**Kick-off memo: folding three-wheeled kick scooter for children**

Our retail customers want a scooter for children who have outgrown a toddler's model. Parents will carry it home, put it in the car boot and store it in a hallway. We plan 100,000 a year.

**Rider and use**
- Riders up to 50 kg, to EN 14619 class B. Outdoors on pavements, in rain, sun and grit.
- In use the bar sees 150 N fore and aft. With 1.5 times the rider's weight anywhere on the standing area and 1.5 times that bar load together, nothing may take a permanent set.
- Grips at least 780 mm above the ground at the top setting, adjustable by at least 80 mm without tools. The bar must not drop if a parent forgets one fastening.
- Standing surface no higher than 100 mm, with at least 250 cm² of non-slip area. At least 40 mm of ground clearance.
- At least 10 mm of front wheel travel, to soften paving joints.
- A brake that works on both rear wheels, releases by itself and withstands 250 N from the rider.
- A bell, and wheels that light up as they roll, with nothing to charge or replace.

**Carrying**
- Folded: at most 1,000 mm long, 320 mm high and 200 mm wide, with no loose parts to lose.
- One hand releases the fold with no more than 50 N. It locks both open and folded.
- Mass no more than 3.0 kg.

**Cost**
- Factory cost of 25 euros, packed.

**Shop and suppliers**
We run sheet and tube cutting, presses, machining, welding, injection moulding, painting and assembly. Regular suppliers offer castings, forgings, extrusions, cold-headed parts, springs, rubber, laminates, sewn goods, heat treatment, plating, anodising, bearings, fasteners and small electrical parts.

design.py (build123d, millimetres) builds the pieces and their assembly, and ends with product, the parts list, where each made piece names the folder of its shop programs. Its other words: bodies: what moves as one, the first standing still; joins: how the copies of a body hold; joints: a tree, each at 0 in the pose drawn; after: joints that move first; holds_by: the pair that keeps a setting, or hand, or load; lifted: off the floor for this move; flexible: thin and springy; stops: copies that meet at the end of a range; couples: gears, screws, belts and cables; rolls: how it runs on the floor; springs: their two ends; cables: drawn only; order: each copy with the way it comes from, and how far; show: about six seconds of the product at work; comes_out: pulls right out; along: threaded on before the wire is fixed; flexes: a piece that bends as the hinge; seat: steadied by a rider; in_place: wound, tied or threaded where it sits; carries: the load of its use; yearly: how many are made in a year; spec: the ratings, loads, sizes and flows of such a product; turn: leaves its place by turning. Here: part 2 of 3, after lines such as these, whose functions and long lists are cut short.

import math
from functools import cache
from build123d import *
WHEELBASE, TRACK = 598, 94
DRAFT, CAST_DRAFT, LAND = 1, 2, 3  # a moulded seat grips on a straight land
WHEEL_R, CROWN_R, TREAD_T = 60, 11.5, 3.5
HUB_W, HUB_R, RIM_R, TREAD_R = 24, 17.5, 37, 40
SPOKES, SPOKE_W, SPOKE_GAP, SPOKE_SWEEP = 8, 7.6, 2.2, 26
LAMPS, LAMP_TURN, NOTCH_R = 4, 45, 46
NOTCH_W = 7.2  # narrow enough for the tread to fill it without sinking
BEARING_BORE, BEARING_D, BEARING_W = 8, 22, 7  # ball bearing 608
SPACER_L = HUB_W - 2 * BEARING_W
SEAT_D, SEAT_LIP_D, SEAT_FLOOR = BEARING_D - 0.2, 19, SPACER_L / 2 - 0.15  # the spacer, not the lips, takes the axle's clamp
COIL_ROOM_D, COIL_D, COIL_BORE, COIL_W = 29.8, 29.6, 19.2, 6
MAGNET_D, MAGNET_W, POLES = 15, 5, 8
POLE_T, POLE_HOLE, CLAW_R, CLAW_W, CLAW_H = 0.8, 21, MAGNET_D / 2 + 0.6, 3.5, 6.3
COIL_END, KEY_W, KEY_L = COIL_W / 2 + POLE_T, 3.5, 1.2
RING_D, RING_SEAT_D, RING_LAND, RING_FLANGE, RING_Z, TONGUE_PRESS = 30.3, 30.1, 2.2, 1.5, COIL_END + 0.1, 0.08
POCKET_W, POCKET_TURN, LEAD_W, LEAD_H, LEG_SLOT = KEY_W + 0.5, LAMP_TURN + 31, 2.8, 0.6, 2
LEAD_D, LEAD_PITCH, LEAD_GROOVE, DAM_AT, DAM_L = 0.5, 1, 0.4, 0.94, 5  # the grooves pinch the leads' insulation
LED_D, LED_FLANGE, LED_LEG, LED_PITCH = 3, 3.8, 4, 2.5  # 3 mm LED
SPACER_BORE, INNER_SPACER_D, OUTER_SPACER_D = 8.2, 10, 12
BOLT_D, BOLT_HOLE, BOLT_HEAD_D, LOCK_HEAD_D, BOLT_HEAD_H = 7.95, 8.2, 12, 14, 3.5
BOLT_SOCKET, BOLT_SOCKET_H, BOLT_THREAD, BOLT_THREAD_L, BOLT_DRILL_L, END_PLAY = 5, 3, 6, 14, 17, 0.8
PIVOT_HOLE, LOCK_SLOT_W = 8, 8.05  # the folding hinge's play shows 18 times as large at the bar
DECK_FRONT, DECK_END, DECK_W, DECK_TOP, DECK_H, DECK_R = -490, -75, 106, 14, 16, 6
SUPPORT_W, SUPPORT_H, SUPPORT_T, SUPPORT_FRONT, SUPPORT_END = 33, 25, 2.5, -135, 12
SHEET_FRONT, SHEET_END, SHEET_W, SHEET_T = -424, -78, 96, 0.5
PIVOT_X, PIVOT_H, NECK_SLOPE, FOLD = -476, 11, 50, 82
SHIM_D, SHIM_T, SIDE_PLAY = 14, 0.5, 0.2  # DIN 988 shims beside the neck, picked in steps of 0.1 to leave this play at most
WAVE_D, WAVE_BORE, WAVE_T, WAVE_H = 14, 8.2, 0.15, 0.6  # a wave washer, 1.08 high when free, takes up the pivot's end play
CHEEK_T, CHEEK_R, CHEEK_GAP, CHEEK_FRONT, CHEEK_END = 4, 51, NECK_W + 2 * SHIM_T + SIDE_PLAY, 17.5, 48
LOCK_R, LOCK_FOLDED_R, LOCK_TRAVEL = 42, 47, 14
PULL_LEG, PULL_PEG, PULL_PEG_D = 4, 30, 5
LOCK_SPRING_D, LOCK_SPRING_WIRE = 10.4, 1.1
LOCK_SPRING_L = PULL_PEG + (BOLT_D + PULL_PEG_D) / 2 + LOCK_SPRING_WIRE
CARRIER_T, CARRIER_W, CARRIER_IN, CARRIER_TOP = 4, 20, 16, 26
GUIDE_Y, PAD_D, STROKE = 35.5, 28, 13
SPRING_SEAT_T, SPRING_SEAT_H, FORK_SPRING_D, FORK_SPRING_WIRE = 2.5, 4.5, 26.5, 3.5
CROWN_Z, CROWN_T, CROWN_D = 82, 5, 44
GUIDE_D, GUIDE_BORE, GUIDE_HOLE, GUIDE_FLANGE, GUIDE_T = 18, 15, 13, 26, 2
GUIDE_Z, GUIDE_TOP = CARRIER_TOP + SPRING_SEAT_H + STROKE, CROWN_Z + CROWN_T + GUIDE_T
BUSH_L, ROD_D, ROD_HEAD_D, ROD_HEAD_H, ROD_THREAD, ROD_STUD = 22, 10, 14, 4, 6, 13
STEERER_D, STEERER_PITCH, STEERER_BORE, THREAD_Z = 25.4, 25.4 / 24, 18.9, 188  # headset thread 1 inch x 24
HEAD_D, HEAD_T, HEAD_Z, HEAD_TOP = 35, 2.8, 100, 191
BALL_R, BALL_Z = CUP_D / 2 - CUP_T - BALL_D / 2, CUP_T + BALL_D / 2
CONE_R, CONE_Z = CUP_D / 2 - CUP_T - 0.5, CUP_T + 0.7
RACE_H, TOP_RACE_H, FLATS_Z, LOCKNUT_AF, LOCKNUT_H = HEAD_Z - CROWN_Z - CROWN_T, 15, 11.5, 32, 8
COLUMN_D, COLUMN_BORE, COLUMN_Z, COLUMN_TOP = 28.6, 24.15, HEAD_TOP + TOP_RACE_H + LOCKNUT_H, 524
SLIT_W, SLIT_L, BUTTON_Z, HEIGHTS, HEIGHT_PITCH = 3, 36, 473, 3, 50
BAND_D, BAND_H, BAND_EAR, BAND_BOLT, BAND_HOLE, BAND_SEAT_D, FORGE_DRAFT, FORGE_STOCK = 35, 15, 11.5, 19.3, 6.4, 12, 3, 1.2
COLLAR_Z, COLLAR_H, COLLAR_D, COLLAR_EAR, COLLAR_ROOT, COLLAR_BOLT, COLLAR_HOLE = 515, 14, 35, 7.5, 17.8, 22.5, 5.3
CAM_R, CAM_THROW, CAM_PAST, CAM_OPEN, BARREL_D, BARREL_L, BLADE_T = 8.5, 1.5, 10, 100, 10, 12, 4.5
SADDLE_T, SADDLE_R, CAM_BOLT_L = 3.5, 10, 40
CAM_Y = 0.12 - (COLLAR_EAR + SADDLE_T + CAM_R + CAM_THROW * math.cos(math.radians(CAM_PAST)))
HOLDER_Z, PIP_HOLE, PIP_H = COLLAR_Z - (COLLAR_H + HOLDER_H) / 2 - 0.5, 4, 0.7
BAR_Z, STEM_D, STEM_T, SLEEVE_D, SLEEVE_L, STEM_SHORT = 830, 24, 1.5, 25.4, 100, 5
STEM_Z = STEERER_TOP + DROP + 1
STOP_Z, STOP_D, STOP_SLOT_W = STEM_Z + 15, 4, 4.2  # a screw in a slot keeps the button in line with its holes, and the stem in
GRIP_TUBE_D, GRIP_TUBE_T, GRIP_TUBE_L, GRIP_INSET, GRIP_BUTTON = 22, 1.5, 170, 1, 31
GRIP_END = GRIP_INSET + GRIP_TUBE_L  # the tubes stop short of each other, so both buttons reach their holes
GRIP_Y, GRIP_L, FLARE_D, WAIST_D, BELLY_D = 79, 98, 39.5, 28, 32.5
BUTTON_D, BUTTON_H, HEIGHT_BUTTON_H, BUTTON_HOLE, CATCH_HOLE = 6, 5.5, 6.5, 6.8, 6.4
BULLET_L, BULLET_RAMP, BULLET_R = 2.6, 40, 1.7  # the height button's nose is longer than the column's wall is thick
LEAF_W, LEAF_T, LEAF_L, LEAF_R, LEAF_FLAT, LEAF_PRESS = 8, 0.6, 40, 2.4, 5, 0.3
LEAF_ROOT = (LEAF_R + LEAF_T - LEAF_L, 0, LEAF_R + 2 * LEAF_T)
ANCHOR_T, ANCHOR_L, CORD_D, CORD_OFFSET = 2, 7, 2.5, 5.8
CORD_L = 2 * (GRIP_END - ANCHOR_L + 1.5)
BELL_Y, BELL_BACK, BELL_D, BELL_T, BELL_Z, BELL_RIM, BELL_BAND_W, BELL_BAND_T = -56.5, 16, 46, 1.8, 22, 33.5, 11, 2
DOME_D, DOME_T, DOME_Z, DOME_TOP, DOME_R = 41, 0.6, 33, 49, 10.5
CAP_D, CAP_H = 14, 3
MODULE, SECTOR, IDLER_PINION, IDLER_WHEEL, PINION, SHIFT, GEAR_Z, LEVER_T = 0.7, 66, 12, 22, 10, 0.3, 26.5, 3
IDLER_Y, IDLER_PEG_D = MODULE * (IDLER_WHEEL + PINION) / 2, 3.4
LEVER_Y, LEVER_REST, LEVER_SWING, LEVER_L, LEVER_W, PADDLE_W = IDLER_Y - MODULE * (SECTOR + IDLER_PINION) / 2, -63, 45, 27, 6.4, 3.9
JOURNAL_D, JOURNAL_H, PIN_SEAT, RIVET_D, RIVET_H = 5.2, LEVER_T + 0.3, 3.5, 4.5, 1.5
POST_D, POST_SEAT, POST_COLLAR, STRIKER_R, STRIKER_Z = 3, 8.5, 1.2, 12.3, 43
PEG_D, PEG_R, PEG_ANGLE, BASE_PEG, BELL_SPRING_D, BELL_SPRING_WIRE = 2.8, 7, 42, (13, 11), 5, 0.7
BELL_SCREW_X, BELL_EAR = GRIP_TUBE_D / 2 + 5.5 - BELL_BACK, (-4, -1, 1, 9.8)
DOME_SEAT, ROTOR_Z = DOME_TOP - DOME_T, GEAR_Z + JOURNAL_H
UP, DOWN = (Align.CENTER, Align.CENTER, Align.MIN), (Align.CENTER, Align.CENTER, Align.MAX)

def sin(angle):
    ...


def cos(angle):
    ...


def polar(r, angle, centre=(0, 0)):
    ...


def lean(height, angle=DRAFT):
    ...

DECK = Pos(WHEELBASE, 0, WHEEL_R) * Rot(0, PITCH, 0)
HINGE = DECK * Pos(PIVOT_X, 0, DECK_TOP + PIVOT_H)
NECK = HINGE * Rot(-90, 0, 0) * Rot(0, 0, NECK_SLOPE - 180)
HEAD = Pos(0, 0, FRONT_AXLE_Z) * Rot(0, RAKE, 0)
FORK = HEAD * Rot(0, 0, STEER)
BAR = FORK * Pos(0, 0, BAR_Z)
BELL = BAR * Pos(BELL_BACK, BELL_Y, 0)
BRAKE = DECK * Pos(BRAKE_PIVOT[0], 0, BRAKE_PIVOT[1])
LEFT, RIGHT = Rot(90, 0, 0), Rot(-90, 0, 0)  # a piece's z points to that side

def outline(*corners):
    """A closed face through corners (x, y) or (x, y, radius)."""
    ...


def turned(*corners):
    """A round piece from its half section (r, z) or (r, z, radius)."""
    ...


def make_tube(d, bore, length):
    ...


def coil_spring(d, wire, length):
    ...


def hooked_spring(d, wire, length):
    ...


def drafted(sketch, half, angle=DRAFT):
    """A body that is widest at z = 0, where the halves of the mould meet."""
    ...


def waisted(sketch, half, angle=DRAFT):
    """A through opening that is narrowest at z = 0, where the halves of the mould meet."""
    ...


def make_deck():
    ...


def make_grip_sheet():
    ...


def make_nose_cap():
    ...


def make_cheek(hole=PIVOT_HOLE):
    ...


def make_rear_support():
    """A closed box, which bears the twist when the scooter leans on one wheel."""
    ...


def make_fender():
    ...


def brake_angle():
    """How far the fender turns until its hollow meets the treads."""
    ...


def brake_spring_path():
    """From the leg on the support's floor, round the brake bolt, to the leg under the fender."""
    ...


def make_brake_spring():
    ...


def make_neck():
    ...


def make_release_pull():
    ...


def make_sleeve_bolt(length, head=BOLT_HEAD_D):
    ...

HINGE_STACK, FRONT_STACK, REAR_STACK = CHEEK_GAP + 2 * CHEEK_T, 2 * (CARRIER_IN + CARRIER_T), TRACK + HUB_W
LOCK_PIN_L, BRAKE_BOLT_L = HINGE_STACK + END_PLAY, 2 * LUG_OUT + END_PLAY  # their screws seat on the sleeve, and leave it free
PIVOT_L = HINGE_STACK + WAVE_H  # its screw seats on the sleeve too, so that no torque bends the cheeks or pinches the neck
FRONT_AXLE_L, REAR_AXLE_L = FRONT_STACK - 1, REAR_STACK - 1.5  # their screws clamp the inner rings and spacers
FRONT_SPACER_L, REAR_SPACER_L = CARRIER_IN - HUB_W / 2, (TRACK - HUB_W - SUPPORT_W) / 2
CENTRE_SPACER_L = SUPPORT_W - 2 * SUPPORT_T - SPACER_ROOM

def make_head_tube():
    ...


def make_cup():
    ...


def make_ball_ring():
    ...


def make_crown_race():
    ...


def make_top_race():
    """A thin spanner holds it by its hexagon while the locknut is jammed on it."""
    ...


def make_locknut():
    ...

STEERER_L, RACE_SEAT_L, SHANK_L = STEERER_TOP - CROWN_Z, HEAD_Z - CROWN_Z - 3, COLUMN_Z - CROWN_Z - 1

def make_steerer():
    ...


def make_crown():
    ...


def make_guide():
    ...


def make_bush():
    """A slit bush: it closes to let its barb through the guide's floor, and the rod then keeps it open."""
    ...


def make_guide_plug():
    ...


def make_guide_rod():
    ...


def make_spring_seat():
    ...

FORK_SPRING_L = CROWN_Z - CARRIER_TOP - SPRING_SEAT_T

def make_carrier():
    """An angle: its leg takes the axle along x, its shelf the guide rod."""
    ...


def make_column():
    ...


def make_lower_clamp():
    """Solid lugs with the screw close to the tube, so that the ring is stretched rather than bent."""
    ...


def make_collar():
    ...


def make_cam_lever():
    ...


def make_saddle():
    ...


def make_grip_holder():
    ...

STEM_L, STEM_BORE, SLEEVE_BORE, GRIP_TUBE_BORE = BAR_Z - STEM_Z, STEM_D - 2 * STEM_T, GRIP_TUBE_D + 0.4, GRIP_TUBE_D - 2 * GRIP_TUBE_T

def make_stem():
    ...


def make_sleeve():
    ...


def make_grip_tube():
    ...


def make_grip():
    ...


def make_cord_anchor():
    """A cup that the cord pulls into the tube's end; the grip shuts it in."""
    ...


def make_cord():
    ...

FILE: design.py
def leaf_seat(bore):
    """The leaf's edges bear on the tube's bore at this height."""
    return math.sqrt(bore ** 2 - LEAF_W ** 2) / 2


def leaf_line(bore):
    z, back = leaf_seat(bore) - LEAF_T / 2, LEAF_R + LEAF_T
    return [(LEAF_FLAT, z), (-LEAF_FLAT, z), (-LEAF_L, back), (-LEAF_L, -back), (-LEAF_FLAT, -z - LEAF_PRESS), (LEAF_FLAT, -z - LEAF_PRESS)]


def round_head(wall):
    r, top = BUTTON_D / 2 - wall, BUTTON_H - wall
    return turned((0, -wall), (r, -wall), (r, top, 2.4 - wall), (0, top))

def bullet_head(wall):
    """Its shank locks in the hole. Pressed flush, it meets the hole's edge with its ramp, and the sliding stem pushes it on in."""
    r, top = BUTTON_D / 2 - wall, HEIGHT_BUTTON_H - wall
    shoulder = HEIGHT_BUTTON_H - BULLET_L - lean(wall, BULLET_RAMP / 2)
    return turned((0, -wall), (r, -wall), (r, shoulder, 1 - wall), (r - lean(top - shoulder, BULLET_RAMP), top, BULLET_R - wall), (0, top))


def make_snap_button(bore, head):  # inside its tube
    """The leg that bears on the tube, and the leg that carries the button."""
    with BuildPart() as spring:
        with BuildSketch(Plane.XZ):
            with BuildLine():
                FilletPolyline(leaf_line(bore), radius=LEAF_R + LEAF_T / 2)
            trace(line_width=LEAF_T)
        extrude(amount=LEAF_W / 2, both=True)
        with Locations((0, 0, leaf_seat(bore))):  # the button, drawn up from the strip
            add(head(0))
            add(head(LEAF_T), mode=Mode.SUBTRACT)
    moving = Pos(LEAF_ROOT[0], 0, 0) * Box(2 * LEAF_L, 2 * LEAF_W, bore, align=(Align.MIN, Align.CENTER, Align.MIN))
    return spring.part - moving, spring.part & moving


# ---------------------------------------------------------------- bell

def gear(teeth, shift, first, count):
    """Involute teeth on their root circle; the first stands at that angle."""
    r = MODULE * teeth / 2
    base, root, tip = r * cos(20), r - MODULE * (1.25 - shift), r + MODULE * (1 + shift) - 0.06
    involute = lambda radius: math.degrees(math.tan(a := math.acos(min(base / radius, 1))) - a)
    half = lambda radius: math.degrees((MODULE * (math.pi / 2 + 2 * lean(shift, 20)) - 0.06) / (2 * r)) + involute(r) - involute(radius)
    start = max(base, root)
    with BuildSketch() as tooth:
        with BuildLine():
            flank = ThreePointArc(*[polar(x, half(x)) for x in (start, (start + tip) / 2, tip)])
            Polyline(flank @ 1, (tip, 0), (root - 0.3, 0), polar(root - 0.3, half(start)), flank @ 0)
        make_face()
        mirror(about=Plane.XZ)
    with BuildSketch() as wheel:
        Circle(root)
        with PolarLocations(0, count, first, count * 360 / teeth):
            add(tooth.sketch)
    return wheel.sketch


def bell_bowl(wall):
    r, low = BELL_D / 2 - wall, BELL_Z + wall
    return turned((0, low - 0.6), (r - lean(BELL_RIM - low, 2), low, 7 - wall), (r, BELL_RIM), (0, BELL_RIM))


def lever_window():
    """Its two sides stop the lever."""
    side, middle = LEVER_W / 2 + 0.02, LEVER_REST - LEVER_SWING / 2
    corner = polar(-side / sin(LEVER_SWING / 2), middle, (0, LEVER_Y))
    with BuildPart() as window:
        with BuildSketch(Plane.XY.offset(GEAR_Z - 0.3)):
            add(outline(corner, polar(20, LEVER_REST - LEVER_SWING, corner), polar(20, LEVER_REST, corner)))
        extrude(amount=BELL_RIM - GEAR_Z + 0.3, taper=-DRAFT)
    return window.part


def bell_screw_hole():
    low, gap, _, high = BELL_EAR
    return Pos(BELL_SCREW_X, 0, 0) * turned((0, low - 20), (1.9, low - 20), (1.6, gap + 1), (1.2, gap + 1), (1.1, high), (0, high))


def pin_seats():  # the knurls of post and pin cut into these
    with BuildPart() as seats:
        for y, depth in ((0, POST_SEAT), (LEVER_Y, PIN_SEAT)):
            with Locations((0, y, GEAR_Z - depth - 0.3)):
                Cylinder(POST_D / 2 - 0.02, depth + JOURNAL_H + 0.3, align=UP)
    return seats.part


def shouldered_peg(d, foot, shoulder, top):
    r = d / 2
    return turned((0, foot), (r + 1.1, foot), (r + 0.9, shoulder), (r + 0.02, shoulder), (r - 0.04, top), (0, top))


def make_bell_base():
    with BuildSketch() as band:
        with Locations((-BELL_BACK, 0)):
            Circle(GRIP_TUBE_D / 2 + BELL_BAND_T)
        add(outline((-BELL_BACK - 1, 11), (-BELL_BACK + 5, 10), (-4.5, BELL_Z + 0.5), (-9.5, BELL_Z + 0.5)))
        low, *_, high = BELL_EAR
        add(outline((-BELL_BACK, low), (BELL_SCREW_X + 4, low, 1), (BELL_SCREW_X + 4, high, 1), (-BELL_BACK, high)))  # ears
        with Locations((-BELL_BACK, 0)):
            Circle(GRIP_TUBE_D / 2 - 0.04, mode=Mode.SUBTRACT)
            Rectangle(30, BELL_EAR[2] - BELL_EAR[1], align=(Align.MIN, Align.CENTER), mode=Mode.SUBTRACT)
    with BuildPart() as base:
        add(drafted(band.sketch, BELL_BAND_W / 2, 0.6 * DRAFT), rotation=(90, 0, 0))
        add(bell_bowl(0))
        add(bell_bowl(BELL_T), mode=Mode.SUBTRACT)
        add(lever_window(), mode=Mode.SUBTRACT)
        add(bell_screw_hole(), mode=Mode.SUBTRACT)
        floor = BELL_Z + 1
        with Locations((0, 0, floor), (0, LEVER_Y, floor)):  # bosses for post and pin
            Cone(3.7, 3.5, GEAR_Z - floor, align=UP)
        with Locations((0, 0, floor)):
            Cone(3, 3.3, floor - GEAR_Z + POST_SEAT + 1.5, align=DOWN)
        with Locations((0, 0, GEAR_Z), (0, LEVER_Y, GEAR_Z)):  # the rotor's seat and the lever's journal
            Cone(JOURNAL_D / 2, JOURNAL_D / 2 - 0.05, JOURNAL_H, align=UP)
        add(pin_seats(), mode=Mode.SUBTRACT)
        with Locations((0, IDLER_Y)):  # the idler's peg
            add(shouldered_peg(IDLER_PEG_D, floor, GEAR_Z, ROTOR_Z + LEVER_T))
        with Locations(BASE_PEG):  # the spring's peg
            add(shouldered_peg(PEG_D, floor + 0.5, ROTOR_Z, BELL_RIM + 1))
    return base.part


def make_bell_lever():
    with BuildPart() as lever:
        with BuildSketch():
            pitch, teeth = 360 / SECTOR, 11
            add(gear(SECTOR, -SHIFT, 90 - pitch, teeth))
            add(outline((0, 0), polar(40, 90 - 1.5 * pitch), polar(40, 90 + (teeth - 1.5) * pitch)), mode=Mode.INTERSECT)
            post = Edge.make_circle(-LEVER_Y, start_angle=90, end_angle=90 + LEVER_SWING)  # the sector reaches past the post, which runs in a slot
            SlotArc(post, JOURNAL_D + 6.4)
            SlotArc(post, JOURNAL_D + 0.8, mode=Mode.SUBTRACT)
            Circle(JOURNAL_D / 2 + 2)
            SlotCenterPoint(polar(PEG_R / 2, PEG_ANGLE), polar(PEG_R, PEG_ANGLE), PEG_D + 1)
            SlotCenterPoint(polar(5, LEVER_REST), polar(10, LEVER_REST), LEVER_W)
            Circle(JOURNAL_D / 2 + 0.1, mode=Mode.SUBTRACT)
        extrude(amount=LEVER_T)
        with BuildSketch() as paddle:
            with Locations(polar(LEVER_L - 8.5, LEVER_REST)):
                SlotOverall(17, PADDLE_W, rotation=LEVER_REST)
        extrude(amount=LEVER_T + 2, taper=DRAFT)
        extrude(paddle.sketch, amount=-2, taper=DRAFT)
        with Locations((*polar(PEG_R, PEG_ANGLE), LEVER_T)):
            Cone(PEG_D / 2 + 0.05, PEG_D / 2 - 0.05, 4.5, align=UP)
    return lever.part


def make_bell_idler():
    """The sector drives its pinion, and its wheel drives the rotor, whose stem keeps it down."""
    with BuildPart() as idler:
        add(gear(IDLER_PINION, SHIFT, 270 + 180 / IDLER_PINION, IDLER_PINION))
        extrude(amount=JOURNAL_H)
        with BuildSketch(Plane.XY.offset(JOURNAL_H)):
            add(gear(IDLER_WHEEL, -SHIFT, 270, IDLER_WHEEL))
        extrude(amount=LEVER_T)
        Hole(IDLER_PEG_D / 2 + 0.1)
    return idler.part


def rotor_bore():
    r, height = POST_D / 2 + 0.1, DOME_SEAT - ROTOR_Z
    return turned((0, 0), (r, 0), (r + lean(height, 0.6), height), (0, height))


def make_bell_rotor():
    arm = STRIKER_Z - ROTOR_Z
    with BuildPart() as rotor:
        add(gear(PINION, SHIFT, 90 + 180 / PINION, PINION))
        extrude(amount=JOURNAL_H)
        with Locations((0, 0, JOURNAL_H)):
            Cone(4.7, 5.1, arm - JOURNAL_H, align=UP)
        with BuildSketch(Plane.XY.offset(arm)):
            SlotOverall(2 * STRIKER_R + 6.6, 11.4, rotation=90)
        extrude(amount=-1.5, taper=DRAFT)
        with Locations((0, 0, arm)):
            Cylinder(3, DOME_SEAT - POST_COLLAR - 0.6 - STRIKER_Z, align=UP)
        with Locations((0, STRIKER_R, arm), (0, -STRIKER_R, arm)):  # the strikers fly out 1 mm on these pins
            Cone(1.1, 1, 4, align=UP)
        add(rotor_bore(), mode=Mode.SUBTRACT)
    return rotor.part


def dome_body(wall):
    """The dent at the back is what the strikers hit."""
    r, top = DOME_D / 2 - wall, DOME_TOP - wall
    with BuildPart() as body:
        add(turned((0, DOME_Z), (r, DOME_Z), (r, top, DOME_R - wall), (0, top)))
        x, z = polar(DOME_R + 4.8, 40, (DOME_D / 2 - DOME_R, DOME_TOP - DOME_R))
        with Locations((x, 0, z)):
            Sphere(6 + wall, mode=Mode.SUBTRACT)
    return body.part


def make_bell_dome():
    with BuildPart() as dome:
        add(dome_body(0))
        add(dome_body(DOME_T), mode=Mode.SUBTRACT)
        Hole(POST_D / 2 + 0.1)
    return dome.part


def make_bell_cap():  # it covers the rivet's head
    r, room = RIVET_D / 2 + 0.35, RIVET_H + 0.2
    return turned((r, 0), (CAP_D / 2, 0), (CAP_D / 2 - 0.1, CAP_H - 1.4, 0.8), (2, CAP_H), (0, CAP_H), (0, room), (r, room, 0.4))


def post_profile(*tip):
    r, low, collar = POST_D / 2, GEAR_Z - POST_SEAT, DOME_SEAT - POST_COLLAR
    return (0, low), (r, low, 0.3), (r, collar), (POST_D, collar, 0.3), (POST_D, DOME_SEAT, 0.3), (r, DOME_SEAT), *tip


def make_bell_post():  # its foot is knurled, and its tip is riveted over the dome
    top = DOME_TOP + RIVET_H
    return turned(*post_profile((POST_D / 2, DOME_TOP), (RIVET_D / 2, DOME_TOP), (RIVET_D / 2, top, 0.7), (0, top)))


def lever_pin_profile():
    r, head, top = POST_D / 2, JOURNAL_D / 2 + 0.7, JOURNAL_H + 1.2
    return (0, -PIN_SEAT), (r, -PIN_SEAT, 0.3), (r, JOURNAL_H), (head, JOURNAL_H, 0.2), (head, top, 0.5), (0, top)


def make_lever_pin():  # its shank is knurled
    return turned(*lever_pin_profile())


def bell_spring_place():
    """Its hooks go round the lever's peg and the base's."""
    z = GEAR_Z + LEVER_T + BELL_SPRING_D / 2 + 0.4
    a, b = Vector(*polar(PEG_R, PEG_ANGLE, (0, LEVER_Y)), z), Vector(*BASE_PEG, z)
    along, reach = (b - a).normalized(), PEG_D / 2 + BELL_SPRING_WIRE / 2
    return BELL * Plane(a - along * reach, x_dir=along.cross(Vector(0, 0, 1)), z_dir=along).location, (b - a).length + 2 * reach


# ---------------------------------------------------------------- wheels

LAMP_PLACES = [Rot(0, 0, LAMP_TURN + 360 / LAMPS * k) * Pos(NOTCH_R + 1, 0, -LED_FLANGE / 2) * Rot(0, 90, 0) for k in range(LAMPS)]

def rim_grooves():
    """They core the rim out from the inner side, and the tread keys into them. The lamps' ring wires lie in the inner one."""
    with BuildPart() as grooves:
        for inner, outer, floor in ((TREAD_R, NOTCH_R - 2, 5.2), (NOTCH_R + 0.5, 52.5, 3)):
            add(turned((inner, -HUB_W / 2), (outer + 0.3, -HUB_W / 2), (outer, floor, 1), (inner + 0.3, floor, 1)))
    return grooves.part


def rim_notches():
    with BuildSketch() as notches:
        with PolarLocations(NOTCH_R + 10, LAMPS, LAMP_TURN):
            RectangleRounded(20, NOTCH_W, 1)
    return waisted(notches.sketch, HUB_W / 2)


def spoke_line(inner, outer):
    through = polar(HUB_R, SPOKE_SWEEP), polar((HUB_R + RIM_R) / 2, 0.42 * SPOKE_SWEEP), (RIM_R, 0)
    return Edge.make_three_point_arc(*through).trim(inner, outer)


LEAD_LINE = Rot(0, 0, LAMP_TURN) * spoke_line(-0.15, 1.2)
DAM = Plane(LEAD_LINE @ DAM_AT - (0, 0, RING_Z), x_dir=LEAD_LINE % DAM_AT).location


def lead_room(wider=0):
    """A pocket for the coil's two ends and the plates' keys, and a channel from it along one spoke to the rim."""
    with BuildPart() as room:
        with BuildSketch(Plane.XY.offset(-HUB_W / 2)):
            with PolarLocations(COIL_ROOM_D / 2, 1, POCKET_TURN):
                Rectangle(4.4, POCKET_W + 0.3 + wider)
        extrude(amount=HUB_W / 2 + COIL_END, taper=0.6 * DRAFT)
        with BuildSketch(Plane.XY.offset(-HUB_W / 2)):
            SlotArc(LEAD_LINE, LEAD_W + 0.3 + wider)
        extrude(amount=HUB_W / 2 - RING_Z + LEAD_H, taper=DRAFT)
    return room.part


def lead_dam():
    """It shuts the channel at the rim against the tread's melt: the tongue is pressed onto it, over a groove for each lead."""
    with BuildPart() as dam:
        with BuildSketch(Plane.YZ):
            with Locations((0, -TONGUE_PRESS)):
                Rectangle(2 * LEAD_W, 2 * LEAD_H, align=(Align.CENTER, Align.MIN))
            with GridLocations(LEAD_PITCH, 0, 2, 1):
                SlotOverall(2 * LEAD_GROOVE, LEAD_GROOVE, rotation=90, mode=Mode.SUBTRACT)
        extrude(amount=DAM_L / 2, both=True)
    return DAM * dam.part


def lamp_socket():
    """The LED slides in sideways from the wheel's inner side, its flange behind two lips, and can't be moved by the tread's melt."""
    with BuildPart() as socket:
        with Locations((-1.15, 0, 0.35)):
            Box(4.5, LED_FLANGE + 2.4, 3.7)
        add(make_led(), mode=Mode.SUBTRACT)
        for width, height in ((LED_FLANGE, 1), (LED_D, 3)):
            Box(LED_D, width, height, align=(Align.MIN, Align.CENTER, Align.MIN), mode=Mode.SUBTRACT)
    return socket.part


def bearing_seat(face, back):
    """From the hub's face inward: lead-in, land, and the lip that the outer ring bears on."""
    r, floor = SEAT_D / 2, SEAT_FLOOR
    return (r + lean(BEARING_W - LAND), face), (r, floor + LAND), (r, floor), (SEAT_LIP_D / 2 + 0.2, floor), (SEAT_LIP_D / 2, back)


def ring_seat(d):
    """From the coil outward: the land that grips, and the lead-in."""
    shoulder = CROWN_R - RING_FLANGE
    return (d / 2, RING_Z), (d / 2, RING_Z + RING_LAND), (d / 2 + lean(shoulder - RING_Z - RING_LAND), shoulder)


@cache
def make_wheel_core():
    half, room, rim, shoulder = HUB_W / 2, COIL_ROOM_D / 2, CROWN_R - TREAD_T, CROWN_R - RING_FLANGE
    with BuildSketch() as openings:
        Circle(RIM_R)
        Circle(HUB_R, mode=Mode.SUBTRACT)
        with PolarLocations(0, SPOKES):
            SlotArc(spoke_line(0, 1), SPOKE_W, mode=Mode.SUBTRACT)
        offset(amount=-1.5)
        offset(amount=1.5)
        with PolarLocations(0, SPOKES):
            SlotArc(spoke_line(0.1, 0.94), SPOKE_GAP)
    with BuildPart() as core:
        with BuildSketch(Plane.XZ):
            with BuildLine():
                Polyline((WHEEL_R - CROWN_R, rim), (TREAD_R + 0.1, rim), (TREAD_R, CROWN_R), (RIM_R + 0.6, CROWN_R), (RIM_R + 0.4, 10),
                         (HUB_R - 2.5, 7.2), (13.8, half),
                         *bearing_seat(half, COIL_END), (room, COIL_END), *[(r, -z) for r, z in ring_seat(RING_SEAT_D)],
                         (HUB_R - 0.5, -shoulder), (HUB_R - 0.4, -7.5), (RIM_R + 0.4, -10), (RIM_R + 0.6, -CROWN_R), (TREAD_R, -CROWN_R),
                         (TREAD_R + 0.1, -rim), (WHEEL_R - CROWN_R, -rim))
                CenterArc((WHEEL_R - CROWN_R, 0), rim, -90, 180)
            make_face()
        revolve()
        add([waisted(openings.sketch, half), rim_notches(), rim_grooves()], mode=Mode.SUBTRACT)
        with BuildSketch():  # the floor of the leads' channel
            SlotArc(LEAD_LINE.trim(0.15, 0.83), LEAD_W + 1)
        extrude(amount=-RING_Z)
        add(lead_room() - lead_dam(), mode=Mode.SUBTRACT)
        with Locations(LAMP_PLACES):
            add(lamp_socket())
        with BuildSketch(Plane.XY.offset(-half)):  # slots for the LEDs' legs
            with PolarLocations(NOTCH_R - 1, LAMPS, LAMP_TURN):
                Rectangle(LED_LEG + 0.6, LEG_SLOT)
        extrude(amount=half - 0.3, taper=0.6 * DRAFT, mode=Mode.SUBTRACT)
    return core.part


def make_led():
    r, flange = LED_D / 2, LED_FLANGE / 2
    with BuildPart() as led:
        add(turned((0, 0), (flange, 0), (flange, 1), (r, 1), (r, 5.15, 1.45), (0, 5.15)))
        with GridLocations(LED_PITCH, 0, 2, 1):
            Box(0.5, 0.5, LED_LEG, align=DOWN)
    return led.part


def tread_ring():
    with BuildPart() as ring:
        with BuildSketch(Plane.XZ):
            with BuildLine():
                Polyline((WHEEL_R - CROWN_R, CROWN_R), (TREAD_R, CROWN_R), (TREAD_R, -CROWN_R), (WHEEL_R - CROWN_R, -CROWN_R))
                CenterArc((WHEEL_R - CROWN_R, 0), CROWN_R, -90, 180)
            make_face()
        revolve()
    return ring.part


def make_tread():
    with BuildPart() as tread:
        add(tread_ring())
        with Locations(LAMP_PLACES):
            add(make_led(), mode=Mode.SUBTRACT)
        add(make_wheel_core(), mode=Mode.SUBTRACT)
    return tread.part


def make_hub_ring():
    """Pressed in up to its flange, it shuts the coil in and carries the inner bearing; its tongue covers the leads' channel and bears on the dam."""
    r, flange, shoulder = RING_SEAT_D / 2, HUB_R - 0.6, CROWN_R - RING_FLANGE
    tip, *seat = ring_seat(RING_D)
    with BuildPart() as ring:
        add(lead_room(TONGUE_PRESS))
        add(turned((r - 1, -CROWN_R), (TREAD_R, -CROWN_R), (TREAD_R - lean(CROWN_R - RING_Z), -RING_Z), (r - 1, -RING_Z)), mode=Mode.INTERSECT)
        add(turned((*tip, 0.4), *seat, (flange, shoulder), (flange, CROWN_R), *bearing_seat(CROWN_R, RING_Z)), rotation=(180, 0, 0))
    return ring.part


CLAWS = [180 / POLES + 720 / POLES * k for k in range(POLES // 2)]  # the second plate is turned over, so its claws fall between these


def make_pole_plate():  # its claws reach through the coil, round the magnet
    t = POLE_T
    with BuildPart() as plate:
        add(make_tube(COIL_D, POLE_HOLE, t))
        with Locations((COIL_D / 2, 0)):  # the key, in the hub's pocket
            Box(2 * KEY_L, KEY_W, t, align=UP)
        with BuildSketch(*[Plane.XZ.rotated((0, 0, angle)) for angle in CLAWS]):
            add(outline((POLE_HOLE / 2 + 1, 0), (POLE_HOLE / 2 + 1, t), (CLAW_R + t, t, t), (CLAW_R + t, CLAW_H), (CLAW_R, CLAW_H),
                        (CLAW_R, 0, 2 * t)))
        extrude(amount=CLAW_W / 2, both=True)
    return plate.part


# ---------------------------------------------------------------- standard parts

def screw(d, length, head_d, head_h, edge, socket):
    with BuildPart() as piece:
        add(turned((0, -length), (d / 2 - 0.6, -length), (d / 2, 0.6 - length), (d / 2, 0), (head_d / 2, 0), (head_d / 2, head_h, edge), (0, head_h)))
        with BuildSketch(Plane.XY.offset(head_h)):
            RegularPolygon(socket / 2, 6, major_radius=False)
        extrude(amount=-0.6 * head_h, mode=Mode.SUBTRACT)
    return piece.part


def make_lock_screw():  # like the pin's head, its flange still covers the cheek's rim when the pin is drawn out
    with BuildPart() as piece:
        add(screw(6, 12, 10.5, 3.3, 2.8, 4))
        Cylinder(6.8, 1.2, align=UP)
    return piece.part


def make_wave_washer():
    rise = (WAVE_H - WAVE_T) / 2
    rims = [Edge.make_spline([(*polar(d / 2, a), rise * (1 + cos(3 * a))) for a in range(0, 360, 10)], periodic=True) for d in (WAVE_BORE, WAVE_D)]
    with BuildPart() as washer:
        extrude(Face.make_surface_from_curves(*rims), amount=WAVE_T, dir=(0, 0, 1))
    return washer.part


def make_nyloc_nut(d, flats, hexagon, height):
    with BuildPart() as nut:
        with BuildSketch():
            RegularPolygon(flats / 2, 6, major_radius=False)
        extrude(amount=hexagon)
        Cylinder(0.46 * flats, height, align=UP)
        Hole(d / 2)
    return nut.part


def make_barrel_nut():
    with BuildPart() as nut:
        Cylinder(BARREL_D / 2, BARREL_L, align=DOWN)
        chamfer(nut.edges().filter_by(GeomType.CIRCLE), 0.5)
        with Locations(Plane.YZ), Locations((0, -BARREL_L / 2)):
            Hole(2.5)
        Box(2 * BARREL_D, 1.5, 3, mode=Mode.SUBTRACT)
    return nut.part


WHEELS = [FORK * LEFT * Rot(0, 0, -45), DECK * Pos(0, -TRACK / 2, 0) * LEFT, DECK * Pos(0, TRACK / 2, 0) * RIGHT]
SIDES = (-1, 1)
BAR_ENDS = [BAR * LEFT, BAR * RIGHT]
GUIDES = [FORK * Pos(0, side * GUIDE_Y, 0) for side in SIDES]
CUPS = [HEAD * Pos(0, 0, HEAD_Z) * Rot(180, 0, 0), HEAD * Pos(0, 0, HEAD_TOP)]
CAM = FORK * Pos(COLLAR_BOLT, CAM_Y, COLLAR_Z)
BAND = FORK * Pos(0, 0, COLUMN_Z + 1 + BAND_H / 2) * Rot(0, 0, 180)
BUTTON_OUT = Rot(0, -90, 0) * Rot(0, 0, 180)  # the stud points to -x, the leaf lies along +z
BUTTONS = [FORK * Pos(0, 0, BUTTON_Z) * BUTTON_OUT, *[end * Pos(0, 0, GRIP_BUTTON) * BUTTON_OUT for end in BAR_ENDS]]
LOCK = HINGE * Pos(-LOCK_R * cos(NECK_SLOPE), 0, LOCK_R * sin(NECK_SLOPE))
BOLTS = [(HINGE * Pos(0, WAVE_H / 2, 0), PIVOT_L), (BRAKE, BRAKE_BOLT_L), (FORK, FRONT_STACK), (DECK, REAR_STACK), (LOCK, LOCK_PIN_L)]
BOLT_HEADS, SCREW_HEADS = ([frame * side * Pos(0, 0, span / 2) for frame, span in BOLTS] for side in (LEFT, RIGHT))
LOCK_SPRING = NECK * Plane((-(BOLT_D + LOCK_SPRING_WIRE) / 2, 0, (PULL_LEG + LOCK_SPRING_WIRE) / 2 + 0.1), x_dir=(0, 1, 0), z_dir=(1, 0, 0)).location
BELL_SPRING, BELL_SPRING_L = bell_spring_place()

if __name__ == "__main__":
    cheek, cup, ball_ring = make_cheek(), make_cup(), make_ball_ring()
    guide, bush, rod, guide_plug = make_guide(), make_bush(), make_guide_rod(), make_guide_plug()
    seat, carrier, nut = make_spring_seat(), make_carrier(), make_nyloc_nut(6, 10, 5.2, 7)
    fork_spring = coil_spring(FORK_SPRING_D, FORK_SPRING_WIRE, FORK_SPRING_L)
    grip_tube, grip, anchor = make_grip_tube(), make_grip(), make_cord_anchor()
    (height_leg, height_button), (grip_leg, grip_button) = make_snap_button(STEM_BORE, bullet_head), make_snap_button(GRIP_TUBE_BORE, round_head)
    core, tread, led, hub_ring, pole = make_wheel_core(), make_tread(), make_led(), make_hub_ring(), make_pole_plate()
    coil, magnet = make_tube(COIL_D, COIL_BORE, COIL_W), make_tube(MAGNET_D, INNER_SPACER_D + 0.1, MAGNET_W)
    inner_spacer, pole_turn = make_tube(INNER_SPACER_D, SPACER_BORE, SPACER_L), Rot(0, 0, POCKET_TURN)
    inner_ring, outer_ring = make_tube(12.5, BEARING_BORE, BEARING_W), make_tube(BEARING_D, 13, BEARING_W)
    front_spacer, rear_spacer = make_tube(OUTER_SPACER_D, SPACER_BORE, FRONT_SPACER_L), make_tube(OUTER_SPACER_D, SPACER_BORE, REAR_SPACER_L)
    button_screw, striker = screw(6, 12, 10.5, 3.3, 2.8, 4), make_tube(9, 4.3, 0.8)
    shim = make_tube(SHIM_D, PIVOT_HOLE + 0.06, SHIM_T)
    bearings = [wheel * Pos(0, 0, z) for wheel in WHEELS for z in (SPACER_L / 2, -HUB_W / 2)]
    assembly = Compound(children=[
        DECK * Pos(DECK_FRONT, 0, DECK_TOP) * make_deck(),  # Deck-1
        DECK * Pos(SHEET_FRONT, 0, DECK_TOP) * make_grip_sheet(),  # Grip sheet-1
        DECK * Pos(DECK_FRONT, 0, DECK_TOP) * Rot(0, 0, -90) * LEFT * make_nose_cap(),  # Nose cap-1
        *[HINGE * LEFT * Pos(0, 0, z) * cheek for z in (CHEEK_GAP / 2, -CHEEK_GAP / 2 - CHEEK_T)],  # Cheek
        DECK * make_rear_support(),  # Rear support-1
        DECK * LEFT * make_fender(),  # Fender-1
        BRAKE * LEFT * make_brake_spring(),  # Brake spring-1
        NECK * make_neck(),  # Neck-1
        NECK * make_release_pull(),  # Release pull-1
        LOCK_SPRING * hooked_spring(LOCK_SPRING_D, LOCK_SPRING_WIRE, LOCK_SPRING_L),  # Lock spring-1
        *[HINGE * side * Pos(0, 0, CHEEK_GAP / 2 - SHIM_T) * shim for side in (LEFT, RIGHT)],  # Pivot shim
        BOLT_HEADS[0] * make_sleeve_bolt(PIVOT_L),  # Pivot bolt-1
        HINGE * RIGHT * Pos(0, 0, HINGE_STACK / 2) * make_wave_washer(),  # Wave washer-1
        BOLT_HEADS[1] * make_sleeve_bolt(BRAKE_BOLT_L),  # Brake bolt-1
        BOLT_HEADS[2] * make_sleeve_bolt(FRONT_AXLE_L),  # Front axle-1
        BOLT_HEADS[3] * make_sleeve_bolt(REAR_AXLE_L),  # Rear axle-1
        *[place * button_screw for place in SCREW_HEADS[:4]],  # Sleeve screw
        BOLT_HEADS[4] * make_sleeve_bolt(LOCK_PIN_L, LOCK_HEAD_D),  # Lock pin-1
        SCREW_HEADS[4] * make_lock_screw(),  # Lock screw-1
        HEAD * Pos(0, 0, HEAD_Z) * make_head_tube(),  # Head tube-1
        *[place * cup for place in CUPS],  # Headset cup
        *[place * Pos(0, 0, BALL_Z) * ball_ring for place in CUPS],  # Ball ring
        CUPS[0] * make_crown_race(),  # Crown race-1
        FORK * Pos(0, 0, HEAD_TOP) * make_top_race(),  # Top race-1
        FORK * Pos(0, 0, HEAD_TOP + TOP_RACE_H) * Rot(0, 0, 30) * make_locknut(),  # Locknut-1
        FORK * Pos(0, 0, CROWN_Z) * make_steerer(),  # Steerer-1
        FORK * Pos(0, 0, CROWN_Z) * make_crown(),  # Crown-1
        *[place * Pos(0, 0, GUIDE_Z) * guide for place in GUIDES],  # Guide
        *[place * Pos(0, 0, GUIDE_Z + GUIDE_T) * bush for place in GUIDES],  # Guide bush
        *[place * Pos(0, 0, GUIDE_TOP) * guide_plug for place in GUIDES],  # Guide plug
        *[place * Pos(0, 0, CARRIER_TOP) * rod for place in GUIDES],  # Guide rod
        *[place * Pos(0, 0, CARRIER_TOP) * seat for place in GUIDES],  # Spring seat
        *[place * Pos(0, 0, CARRIER_TOP + SPRING_SEAT_T) * fork_spring for place in GUIDES],  # Fork spring
        *[FORK * Rot(0, 0, 90 * side) * carrier for side in SIDES],  # Axle carrier
        *[place * Pos(0, 0, CARRIER_TOP - CARRIER_T) * Rot(180, 0, 0) * nut for place in GUIDES],  # Rod nut
        FORK * Pos(0, 0, COLUMN_Z) * make_column(),  # Column-1
        BAND * make_lower_clamp(),  # Lower clamp-1
        BAND * Pos(BAND_BOLT, BAND_EAR, 0) * RIGHT * screw(6, 30, 10, 6, 0.6, 5),  # Clamp screw-1
        BAND * Pos(BAND_BOLT, -BAND_EAR, 0) * LEFT * nut,  # Clamp nut-1
        FORK * Pos(0, 0, HOLDER_Z) * make_grip_holder(),  # Grip holder-1
        FORK * Pos(0, 0, COLLAR_Z) * make_collar(),  # Collar-1
        FORK * Pos(COLLAR_BOLT, -COLLAR_EAR, COLLAR_Z) * LEFT * make_saddle(),  # Saddle washer-1
        CAM * Pos(0, CAM_BOLT_L - 4.2, 0) * RIGHT * Cylinder(2.5, CAM_BOLT_L, align=DOWN),  # Cam bolt-1
        FORK * Pos(COLLAR_BOLT, COLLAR_EAR, COLLAR_Z) * RIGHT * Rot(0, 0, 30) * make_nyloc_nut(5, 8, 4.7, 6.2),  # Adjusting nut-1
        CAM * make_cam_lever(),  # Cam lever-1
        CAM * Pos(0, 0, BARREL_L / 2) * Rot(0, 0, 90) * make_barrel_nut(),  # Barrel nut-1

        FORK * Pos(COLUMN_D / 2, 0, STOP_Z) * Rot(0, 90, 0) * screw(STOP_D, 4, 7.6, 2.2, 1.8, 2.5),  # Stop screw-1
        FORK * Pos(0, 0, STEM_Z) * make_stem(),  # Stem-1
        BAR * RIGHT * Pos(0, 0, -SLEEVE_L / 2) * make_sleeve(),  # Cross sleeve-1
        BUTTONS[0] * height_leg,  # Height button leg-1
        BUTTONS[0] * height_button,  # Height button-1
        *[place * grip_leg for place in BUTTONS[1:]],  # Grip button leg
        *[place * grip_button for place in BUTTONS[1:]],  # Grip button
        *[end * Pos(0, 0, GRIP_INSET) * grip_tube for end in BAR_ENDS],  # Grip tube
        *[end * Pos(0, 0, GRIP_Y) * grip for end in BAR_ENDS],  # Grip
        *[end * Pos(0, 0, GRIP_END) * Rot(0, 0, turn) * anchor for end, turn in zip(BAR_ENDS, (0, 180))],  # Cord anchor
        BAR * Pos(0, -CORD_L / 2, CORD_OFFSET) * RIGHT * make_cord(),  # Elastic cord-1
        BELL * make_bell_base(),  # Bell base-1
        BELL * Pos(BELL_SCREW_X, 0, BELL_EAR[0]) * Rot(180, 0, 0) * screw(2.9, 13, 5.5, 2.4, 1.2, 2),  # Bell screw-1
        BELL * Pos(0, LEVER_Y, GEAR_Z) * make_bell_lever(),  # Bell lever-1
        BELL * Pos(0, LEVER_Y, GEAR_Z) * make_lever_pin(),  # Lever pin-1
        BELL_SPRING * hooked_spring(BELL_SPRING_D, BELL_SPRING_WIRE, BELL_SPRING_L),  # Bell spring-1
        BELL * Pos(0, IDLER_Y, GEAR_Z) * make_bell_idler(),  # Bell idler-1
        BELL * Pos(0, 0, ROTOR_Z) * make_bell_rotor(),  # Bell rotor-1
        *[BELL * Pos(0, side * STRIKER_R, STRIKER_Z) * striker for side in SIDES],  # Striker
        BELL * make_bell_post(),  # Bell post-1
        BELL * make_bell_dome(),  # Bell dome-1
        BELL * Pos(0, 0, DOME_TOP) * make_bell_cap(),  # Bell cap-1
        *[wheel * core for wheel in WHEELS],  # Wheel core
        *[wheel * tread for wheel in WHEELS],  # Tread
        *[wheel * place * led for wheel in WHEELS for place in LAMP_PLACES],  # LED
        *[wheel * Pos(0, 0, -COIL_W / 2) * coil for wheel in WHEELS],  # Coil
        *[wheel * pole_turn * Rot(turn, 0, 0) * Pos(0, 0, -COIL_END) * pole for wheel in WHEELS for turn in (180, 0)],  # Pole plate
        *[wheel * hub_ring for wheel in WHEELS],  # Hub ring
        *[wheel * Pos(0, 0, -MAGNET_W / 2) * magnet for wheel in WHEELS],  # Magnet
        *[wheel * Pos(0, 0, -SPACER_L / 2) * inner_spacer for wheel in WHEELS],  # Inner spacer
        *[place * inner_ring for place in bearings],  # Bearing inner ring
        *[place * outer_ring for place in bearings],  # Bearing outer ring
        *[FORK * side * Pos(0, 0, HUB_W / 2) * front_spacer for side in (LEFT, RIGHT)],  # Front spacer
        *[DECK * side * Pos(0, 0, SUPPORT_W / 2) * rear_spacer for side in (LEFT, RIGHT)],  # Rear spacer
        DECK * LEFT * Pos(0, 0, -CENTRE_SPACER_L / 2) * make_tube(OUTER_SPACER_D, SPACER_BORE, CENTRE_SPACER_L),  # Centre spacer-1
    ])


def at(frame, x=0, y=0, z=0):
    return [round(v, 3) for v in (frame * Pos(x, y, z)).position]


def way(frame, x=0, y=0, z=0):
    return [round(v, 5) for v in (frame * Pos(x, y, z)).position - frame.position]


def copies(piece, *numbers):
    return [f"{piece}-{n}" for n in numbers]


def made(folder, material, finish, **more):
    return {"folder": folder, "material": material, "finish": finish, **more}


def thread(male, d, pitch, start, end):
    return {"threads": [{"male": male, "d": d, "pitch": pitch, "from": [0, 0, start], "to": [0, 0, end]}]}


def sleeve_bolt(folder, length):
    return made(folder, "bolt steel 23MnB4", "zinc steel", **thread(False, BOLT_THREAD, 1, -length, BOLT_THREAD_L - length))


def snap_button(tube, head="head"):
    return {"bought": f"snap button, V-clip with a 6 mm {head}, for {tube} tube", "material": "spring steel", "finish": "nickel",
            "grams": 2, "flexible": True}


def wheel_copies(k):
    return [*[f"{piece}-{k + 1}" for piece in ("Wheel core", "Tread", "Coil", "Hub ring")], *copies("Pole plate", 2 * k + 1, 2 * k + 2),
            *copies("LED", *range(LAMPS * k + 1, LAMPS * k + LAMPS + 1)), *copies("Bearing outer ring", 2 * k + 1, 2 * k + 2)]


def hub_copies(k):
    return [f"Inner spacer-{k + 1}", f"Magnet-{k + 1}", *copies("Bearing inner ring", 2 * k + 1, 2 * k + 2)]


def wheel_joins(k):
    core, tread, coil, ring = wheel_copies(k)[:4]
    return [[tread, core, "overmould"], [ring, core, "press"],
            [f"Bearing outer ring-{2 * k + 1}", core, "press"], [f"Bearing outer ring-{2 * k + 2}", ring, "press"],
            [f"Magnet-{k + 1}", f"Inner spacer-{k + 1}", "glue"], *[[pole, coil, "glue"] for pole in copies("Pole plate", 2 * k + 1, 2 * k + 2)],
            *[[tread, f"LED-{LAMPS * k + n + 1}", "overmould"] for n in range(LAMPS)]]


def put(names, frame=None, x=0, y=0, z=0, travel=40):
    step = {"put": [names] if isinstance(names, str) else names}
    return step if frame is None else {**step, "from": way(frame, x, y, z), "travel": travel}


def group(name, *steps):
    return {"group": name, "steps": list(steps)}


def wheel_steps(k):
    wheel, n = WHEELS[k], k + 1
    bearing = lambda m: [f"Bearing outer ring-{m}", f"Bearing inner ring-{m}"]
    leds = put(copies("LED", *range(LAMPS * k + 1, LAMPS * n + 1)), wheel, z=-1)  # as a string, already soldered to its two wires
    tread = {"put": [f"Tread-{n}"], "in_place": "poured"}  # it is injected round the wired and closed hub
    coil = group(f"coil {n}", put(f"Coil-{n}"), put(f"Pole plate-{2 * n - 1}", wheel, z=1), put(f"Pole plate-{2 * n}", wheel, z=-1))
    magnet = group(f"magnet {n}", put(f"Inner spacer-{n}"), put(f"Magnet-{n}", wheel, z=1))
    return group(WHEEL_NAMES[k], put(f"Wheel core-{n}"), leds, coil, put(f"@coil {n}", wheel, z=-1), put(f"Hub ring-{n}", wheel, z=-1), tread,
                 put(bearing(2 * n - 1), wheel, z=1), magnet, put(f"@magnet {n}", wheel, z=-1), put(bearing(2 * n), wheel, z=-1))


def lamp_wires(k):
    """The coil's two ends run under the hub ring's tongue to the first LED, and on round the rim from leg to leg.

    So all four are in parallel; every second one is reversed, for the other half wave.
    """
    wheel, wires, duct, ring = WHEELS[k], [], LEAD_H / 2 - RING_Z, NOTCH_R + 1 - LED_LEG
    spot = lambda place, heading: [WHEEL_NAMES[k], at(wheel, *place), way(wheel, *heading)]
    for side in SIDES:
        z = (side * LED_PITCH - LED_FLANGE) / 2
        end = spot((*polar(COIL_D / 2, POCKET_TURN + 3 * side), 0), (*polar(0.6, POCKET_TURN), -0.8))
        aside = side * LEAD_PITCH / 2
        along = [spot(LEAD_LINE @ t + (LEAD_LINE % t).cross(Vector(0, 0, aside)) + (0, 0, duct), LEAD_LINE % t) for t in (0.15, 0.5)]
        pinched = [spot(at(DAM, x, -aside, LEAD_GROOVE / 2), LEAD_LINE % DAM_AT) for x in (-DAM_L / 2, DAM_L / 3)]
        wires.append([end, *along, *pinched, spot((*polar(ring, LAMP_TURN), z), polar(1, LAMP_TURN))])
        for lamp in range(LAMPS - 1):
            angles = [LAMP_TURN + 360 / LAMPS * (lamp + t) for t in (0, 0.5, 1)]
            wires.append([spot((*polar(ring, angle), z), polar(1, angle + 90)) for angle in angles])
    return [{"d": LEAD_D, "finish": "blue plastic", "through": wire} for wire in wires]


WHEEL_NAMES = ["front wheel", "left wheel", "right wheel"]
ALLOY, EXTRUSION, HEADED, CASE = "aluminium 6061-T6", "aluminium 6063-T6", "cold-heading steel C10C", "case-hardening steel 16MnCr5"
BLUE, DEEP_BLUE, BRIGHT, BLACK, BELL_BLUE = "#1f62bd anodised aluminium", "#0d3f8a anodised aluminium", "aluminium", "black paint", "#2f9bec plastic"
BRAKE_ANGLE, BUTTON_PRESS, HEIGHT_PRESS, PULL_TILT = round(brake_angle(), 1), 5, 7, 45
LATCHES = [("height button", "Height button-1", "bar", HEIGHT_PRESS), ("left grip button", "Grip button-1", "left grip", BUTTON_PRESS),
           ("right grip button", "Grip button-2", "right grip", BUTTON_PRESS)]
BRAKE_TIPS = brake_spring_path()

product = {
    "name": "Three-wheel folding kick scooter",
    "yearly": 100000,
    "pieces": {
        "Deck": made("deck", ALLOY, BLUE),
        "Grip sheet": made("grip_sheet", "PVC", "#2c3480 plastic"),
        "Nose cap": made("nose_cap", "PP", "black plastic"),
        "Cheek": made("cheek", ALLOY, BLUE),
        "Rear support": made("rear_support", ALLOY, BLUE),
        "Fender": made("fender", EXTRUSION, "#25478f anodised aluminium"),
        "Brake spring": made("brake_spring", "spring steel", "zinc steel", flexible=True),
        "Neck": made("neck", ALLOY, BLUE),
        "Release pull": made("release_pull", "PA6-GF30", "black plastic"),
        "Lock spring": made("lock_spring", "spring steel", "zinc steel"),
        "Pivot bolt": sleeve_bolt("pivot_bolt", PIVOT_L),
        "Pivot shim": {"bought": "shim ring 8 x 14 x 0.5, steel, DIN 988", "material": "steel strip, cold rolled", "finish": "steel",
                       "grams": 0.4},  # greased
        "Wave washer": {"bought": "wave spring washer 8 x 14 x 0.15, for 8 mm shaft, 25 N", "material": "spring steel", "finish": "zinc steel",
                        "grams": 0.12, "flexible": True},
        "Lock pin": sleeve_bolt("lock_pin", LOCK_PIN_L),
        "Brake bolt": sleeve_bolt("brake_bolt", BRAKE_BOLT_L),
        "Front axle": sleeve_bolt("front_axle", FRONT_AXLE_L),
        "Rear axle": sleeve_bolt("rear_axle", REAR_AXLE_L),
        "Sleeve screw": {"bought": "ISO7380 M6x12", "finish": "zinc steel"},
        "Lock screw": {"bought": "flanged button head screw ISO 7380-2, M6 x 12, 10.9", "material": "alloy steel 42CrMo4", "finish": "zinc steel",
                       "grams": 4, **thread(True, BOLT_THREAD, 1, -12, 0)},
        "Head tube": made("head_tube", ALLOY, BLUE),
        "Headset cup": made("headset_cup", CASE, "chrome"),
        "Ball ring": {"bought": "caged ball ring, 20 balls of 4 mm, for 1 inch headsets", "material": "bearing steel 100Cr6",
                      "finish": "steel", "grams": 6},
        "Crown race": made("crown_race", CASE, "black zinc steel"),
        "Top race": made("top_race", CASE, "chrome", **thread(False, STEERER_D, STEERER_PITCH, CONE_Z, TOP_RACE_H)),
        "Locknut": made("locknut", HEADED, "chrome", **thread(False, STEERER_D, STEERER_PITCH, 0, LOCKNUT_H)),
        "Steerer": made("steerer", "structural steel S355", BLACK, **thread(True, STEERER_D, STEERER_PITCH, THREAD_Z - CROWN_Z, SHANK_L)),
        "Crown": made("crown", "structural steel S355", BLACK),
        "Guide": made("guide", HEADED, BLACK),
        "Guide bush": made("guide_bush", "acetal (POM)", "black plastic"),
        "Guide plug": made("guide_plug", "TPE", "black plastic"),
        "Guide rod": made("guide_rod", "bolt steel 23MnB4", "zinc steel", **thread(True, ROD_THREAD, 1, -ROD_STUD, -1.5)),
        "Spring seat": made("spring_seat", "PA6", "black plastic"),
        "Fork spring": made("fork_spring", "spring steel", "#f08a3c paint"),
        "Axle carrier": made("axle_carrier", "structural steel S355", BLACK),
        "Rod nut": {"bought": "ISO7040 M6"},
        "Column": made("column", ALLOY, DEEP_BLUE),
        "Lower clamp": made("lower_clamp", ALLOY, "polished aluminium"),
        "Clamp screw": {"bought": "ISO4762 M6x30", "finish": "zinc steel"},
        "Clamp nut": {"bought": "ISO7040 M6"},
        "Grip holder": made("grip_holder", "PP", "black plastic"),
        "Collar": made("collar", "aluminium A380", BRIGHT),
        "Saddle washer": made("saddle_washer", "acetal (POM)", "light grey plastic"),
        "Cam bolt": {"bought": f"ROD M5x{CAM_BOLT_L}", "finish": "zinc steel"},
        "Adjusting nut": {"bought": "ISO7040 M5"},
        "Cam lever": made("cam_lever", "aluminium A380", BRIGHT),
        "Barrel nut": {"bought": "cross dowel barrel nut M5, 10 x 12, slotted, steel", "material": "mild steel S235",
                       "finish": "zinc steel", "grams": 6,
                       "threads": [{"male": False, "d": 5, "pitch": 0.8, "from": [-BARREL_D / 2, 0, -BARREL_L / 2],
                                    "to": [BARREL_D / 2, 0, -BARREL_L / 2]}]},
        "Stop screw": {"bought": "ISO7380 M4x4", "finish": "zinc steel"},
        "Stem": made("stem", ALLOY, BRIGHT),
        "Cross sleeve": made("cross_sleeve", ALLOY, BRIGHT),
        "Height button leg": snap_button("24 mm", "bullet-nosed head"),
        "Height button": snap_button("24 mm", "bullet-nosed head"),
        "Grip button leg": snap_button("7/8 inch"),
        "Grip button": snap_button("7/8 inch"),
        "Grip tube": made("grip_tube", ALLOY, BRIGHT),
        "Grip": made("grip", "TPE", "#0b2f6b plastic"),
        "Cord anchor": made("cord_anchor", "PP", "black plastic"),
        "Elastic cord": {"bought": "elastic cord, solid latex 2.5 mm, 300 mm free between its knots", "material": "rubber",
                         "finish": "black rubber", "grams": 2},
        "Bell base": made("bell_base", "ASA", BELL_BLUE),
        "Bell screw": {"bought": "TAPPING 2.9x13"},
        "Bell lever": made("bell_lever", "acetal (POM)", BELL_BLUE),  # like all plastics in the sun, a UV-stabilised grade
        "Lever pin": made("lever_pin", HEADED, "zinc steel"),
        "Bell spring": made("bell_spring", "stainless steel 304", "stainless steel"),
        "Bell idler": made("bell_idler", "PA6", "white plastic"),
        "Bell rotor": made("bell_rotor", "acetal (POM)", "white plastic"),
        "Striker": {"bought": "ISO7089 M4"},
        "Bell post": made("bell_post", HEADED, "zinc steel", set=True),
        "Bell dome": made("bell_dome", "steel DC01", "chrome"),
        "Bell cap": made("bell_cap", "ASA", BELL_BLUE),
        "Wheel core": made("wheel_core", "PP", "#1c3fae plastic"),
        "Tread": made("tread", "TPU", "clear blue"),
        "LED": {"bought": "LED 3"},
        "Coil": {"bought": "generator coil on a bobbin, 29.6 x 19.2 x 6, 2300 turns, 600 ohm, 3 V 20 mA", "material": "copper",
                 "finish": "copper", "grams": 10},
        "Pole plate": made("pole_plate", "steel DC01", "zinc steel"),
        "Hub ring": made("hub_ring", "PP", "#1c3fae plastic"),
        "Magnet": {"bought": "ring magnet 15 x 10 x 5, 8 poles on its rim, neodymium", "material": "neodymium magnet",
                   "finish": "nickel", "grams": 3.7},
        "Inner spacer": made("inner_spacer", "structural steel S355", "zinc steel"),
        "Bearing inner ring": {"bought": "BEARING 608"},
        "Bearing outer ring": {"bought": "BEARING 608"},
        "Front spacer": made("front_spacer", ALLOY, BRIGHT),
        "Rear spacer": made("rear_spacer", ALLOY, BRIGHT),
        "Centre spacer": made("centre_spacer", ALLOY, BRIGHT),
    },
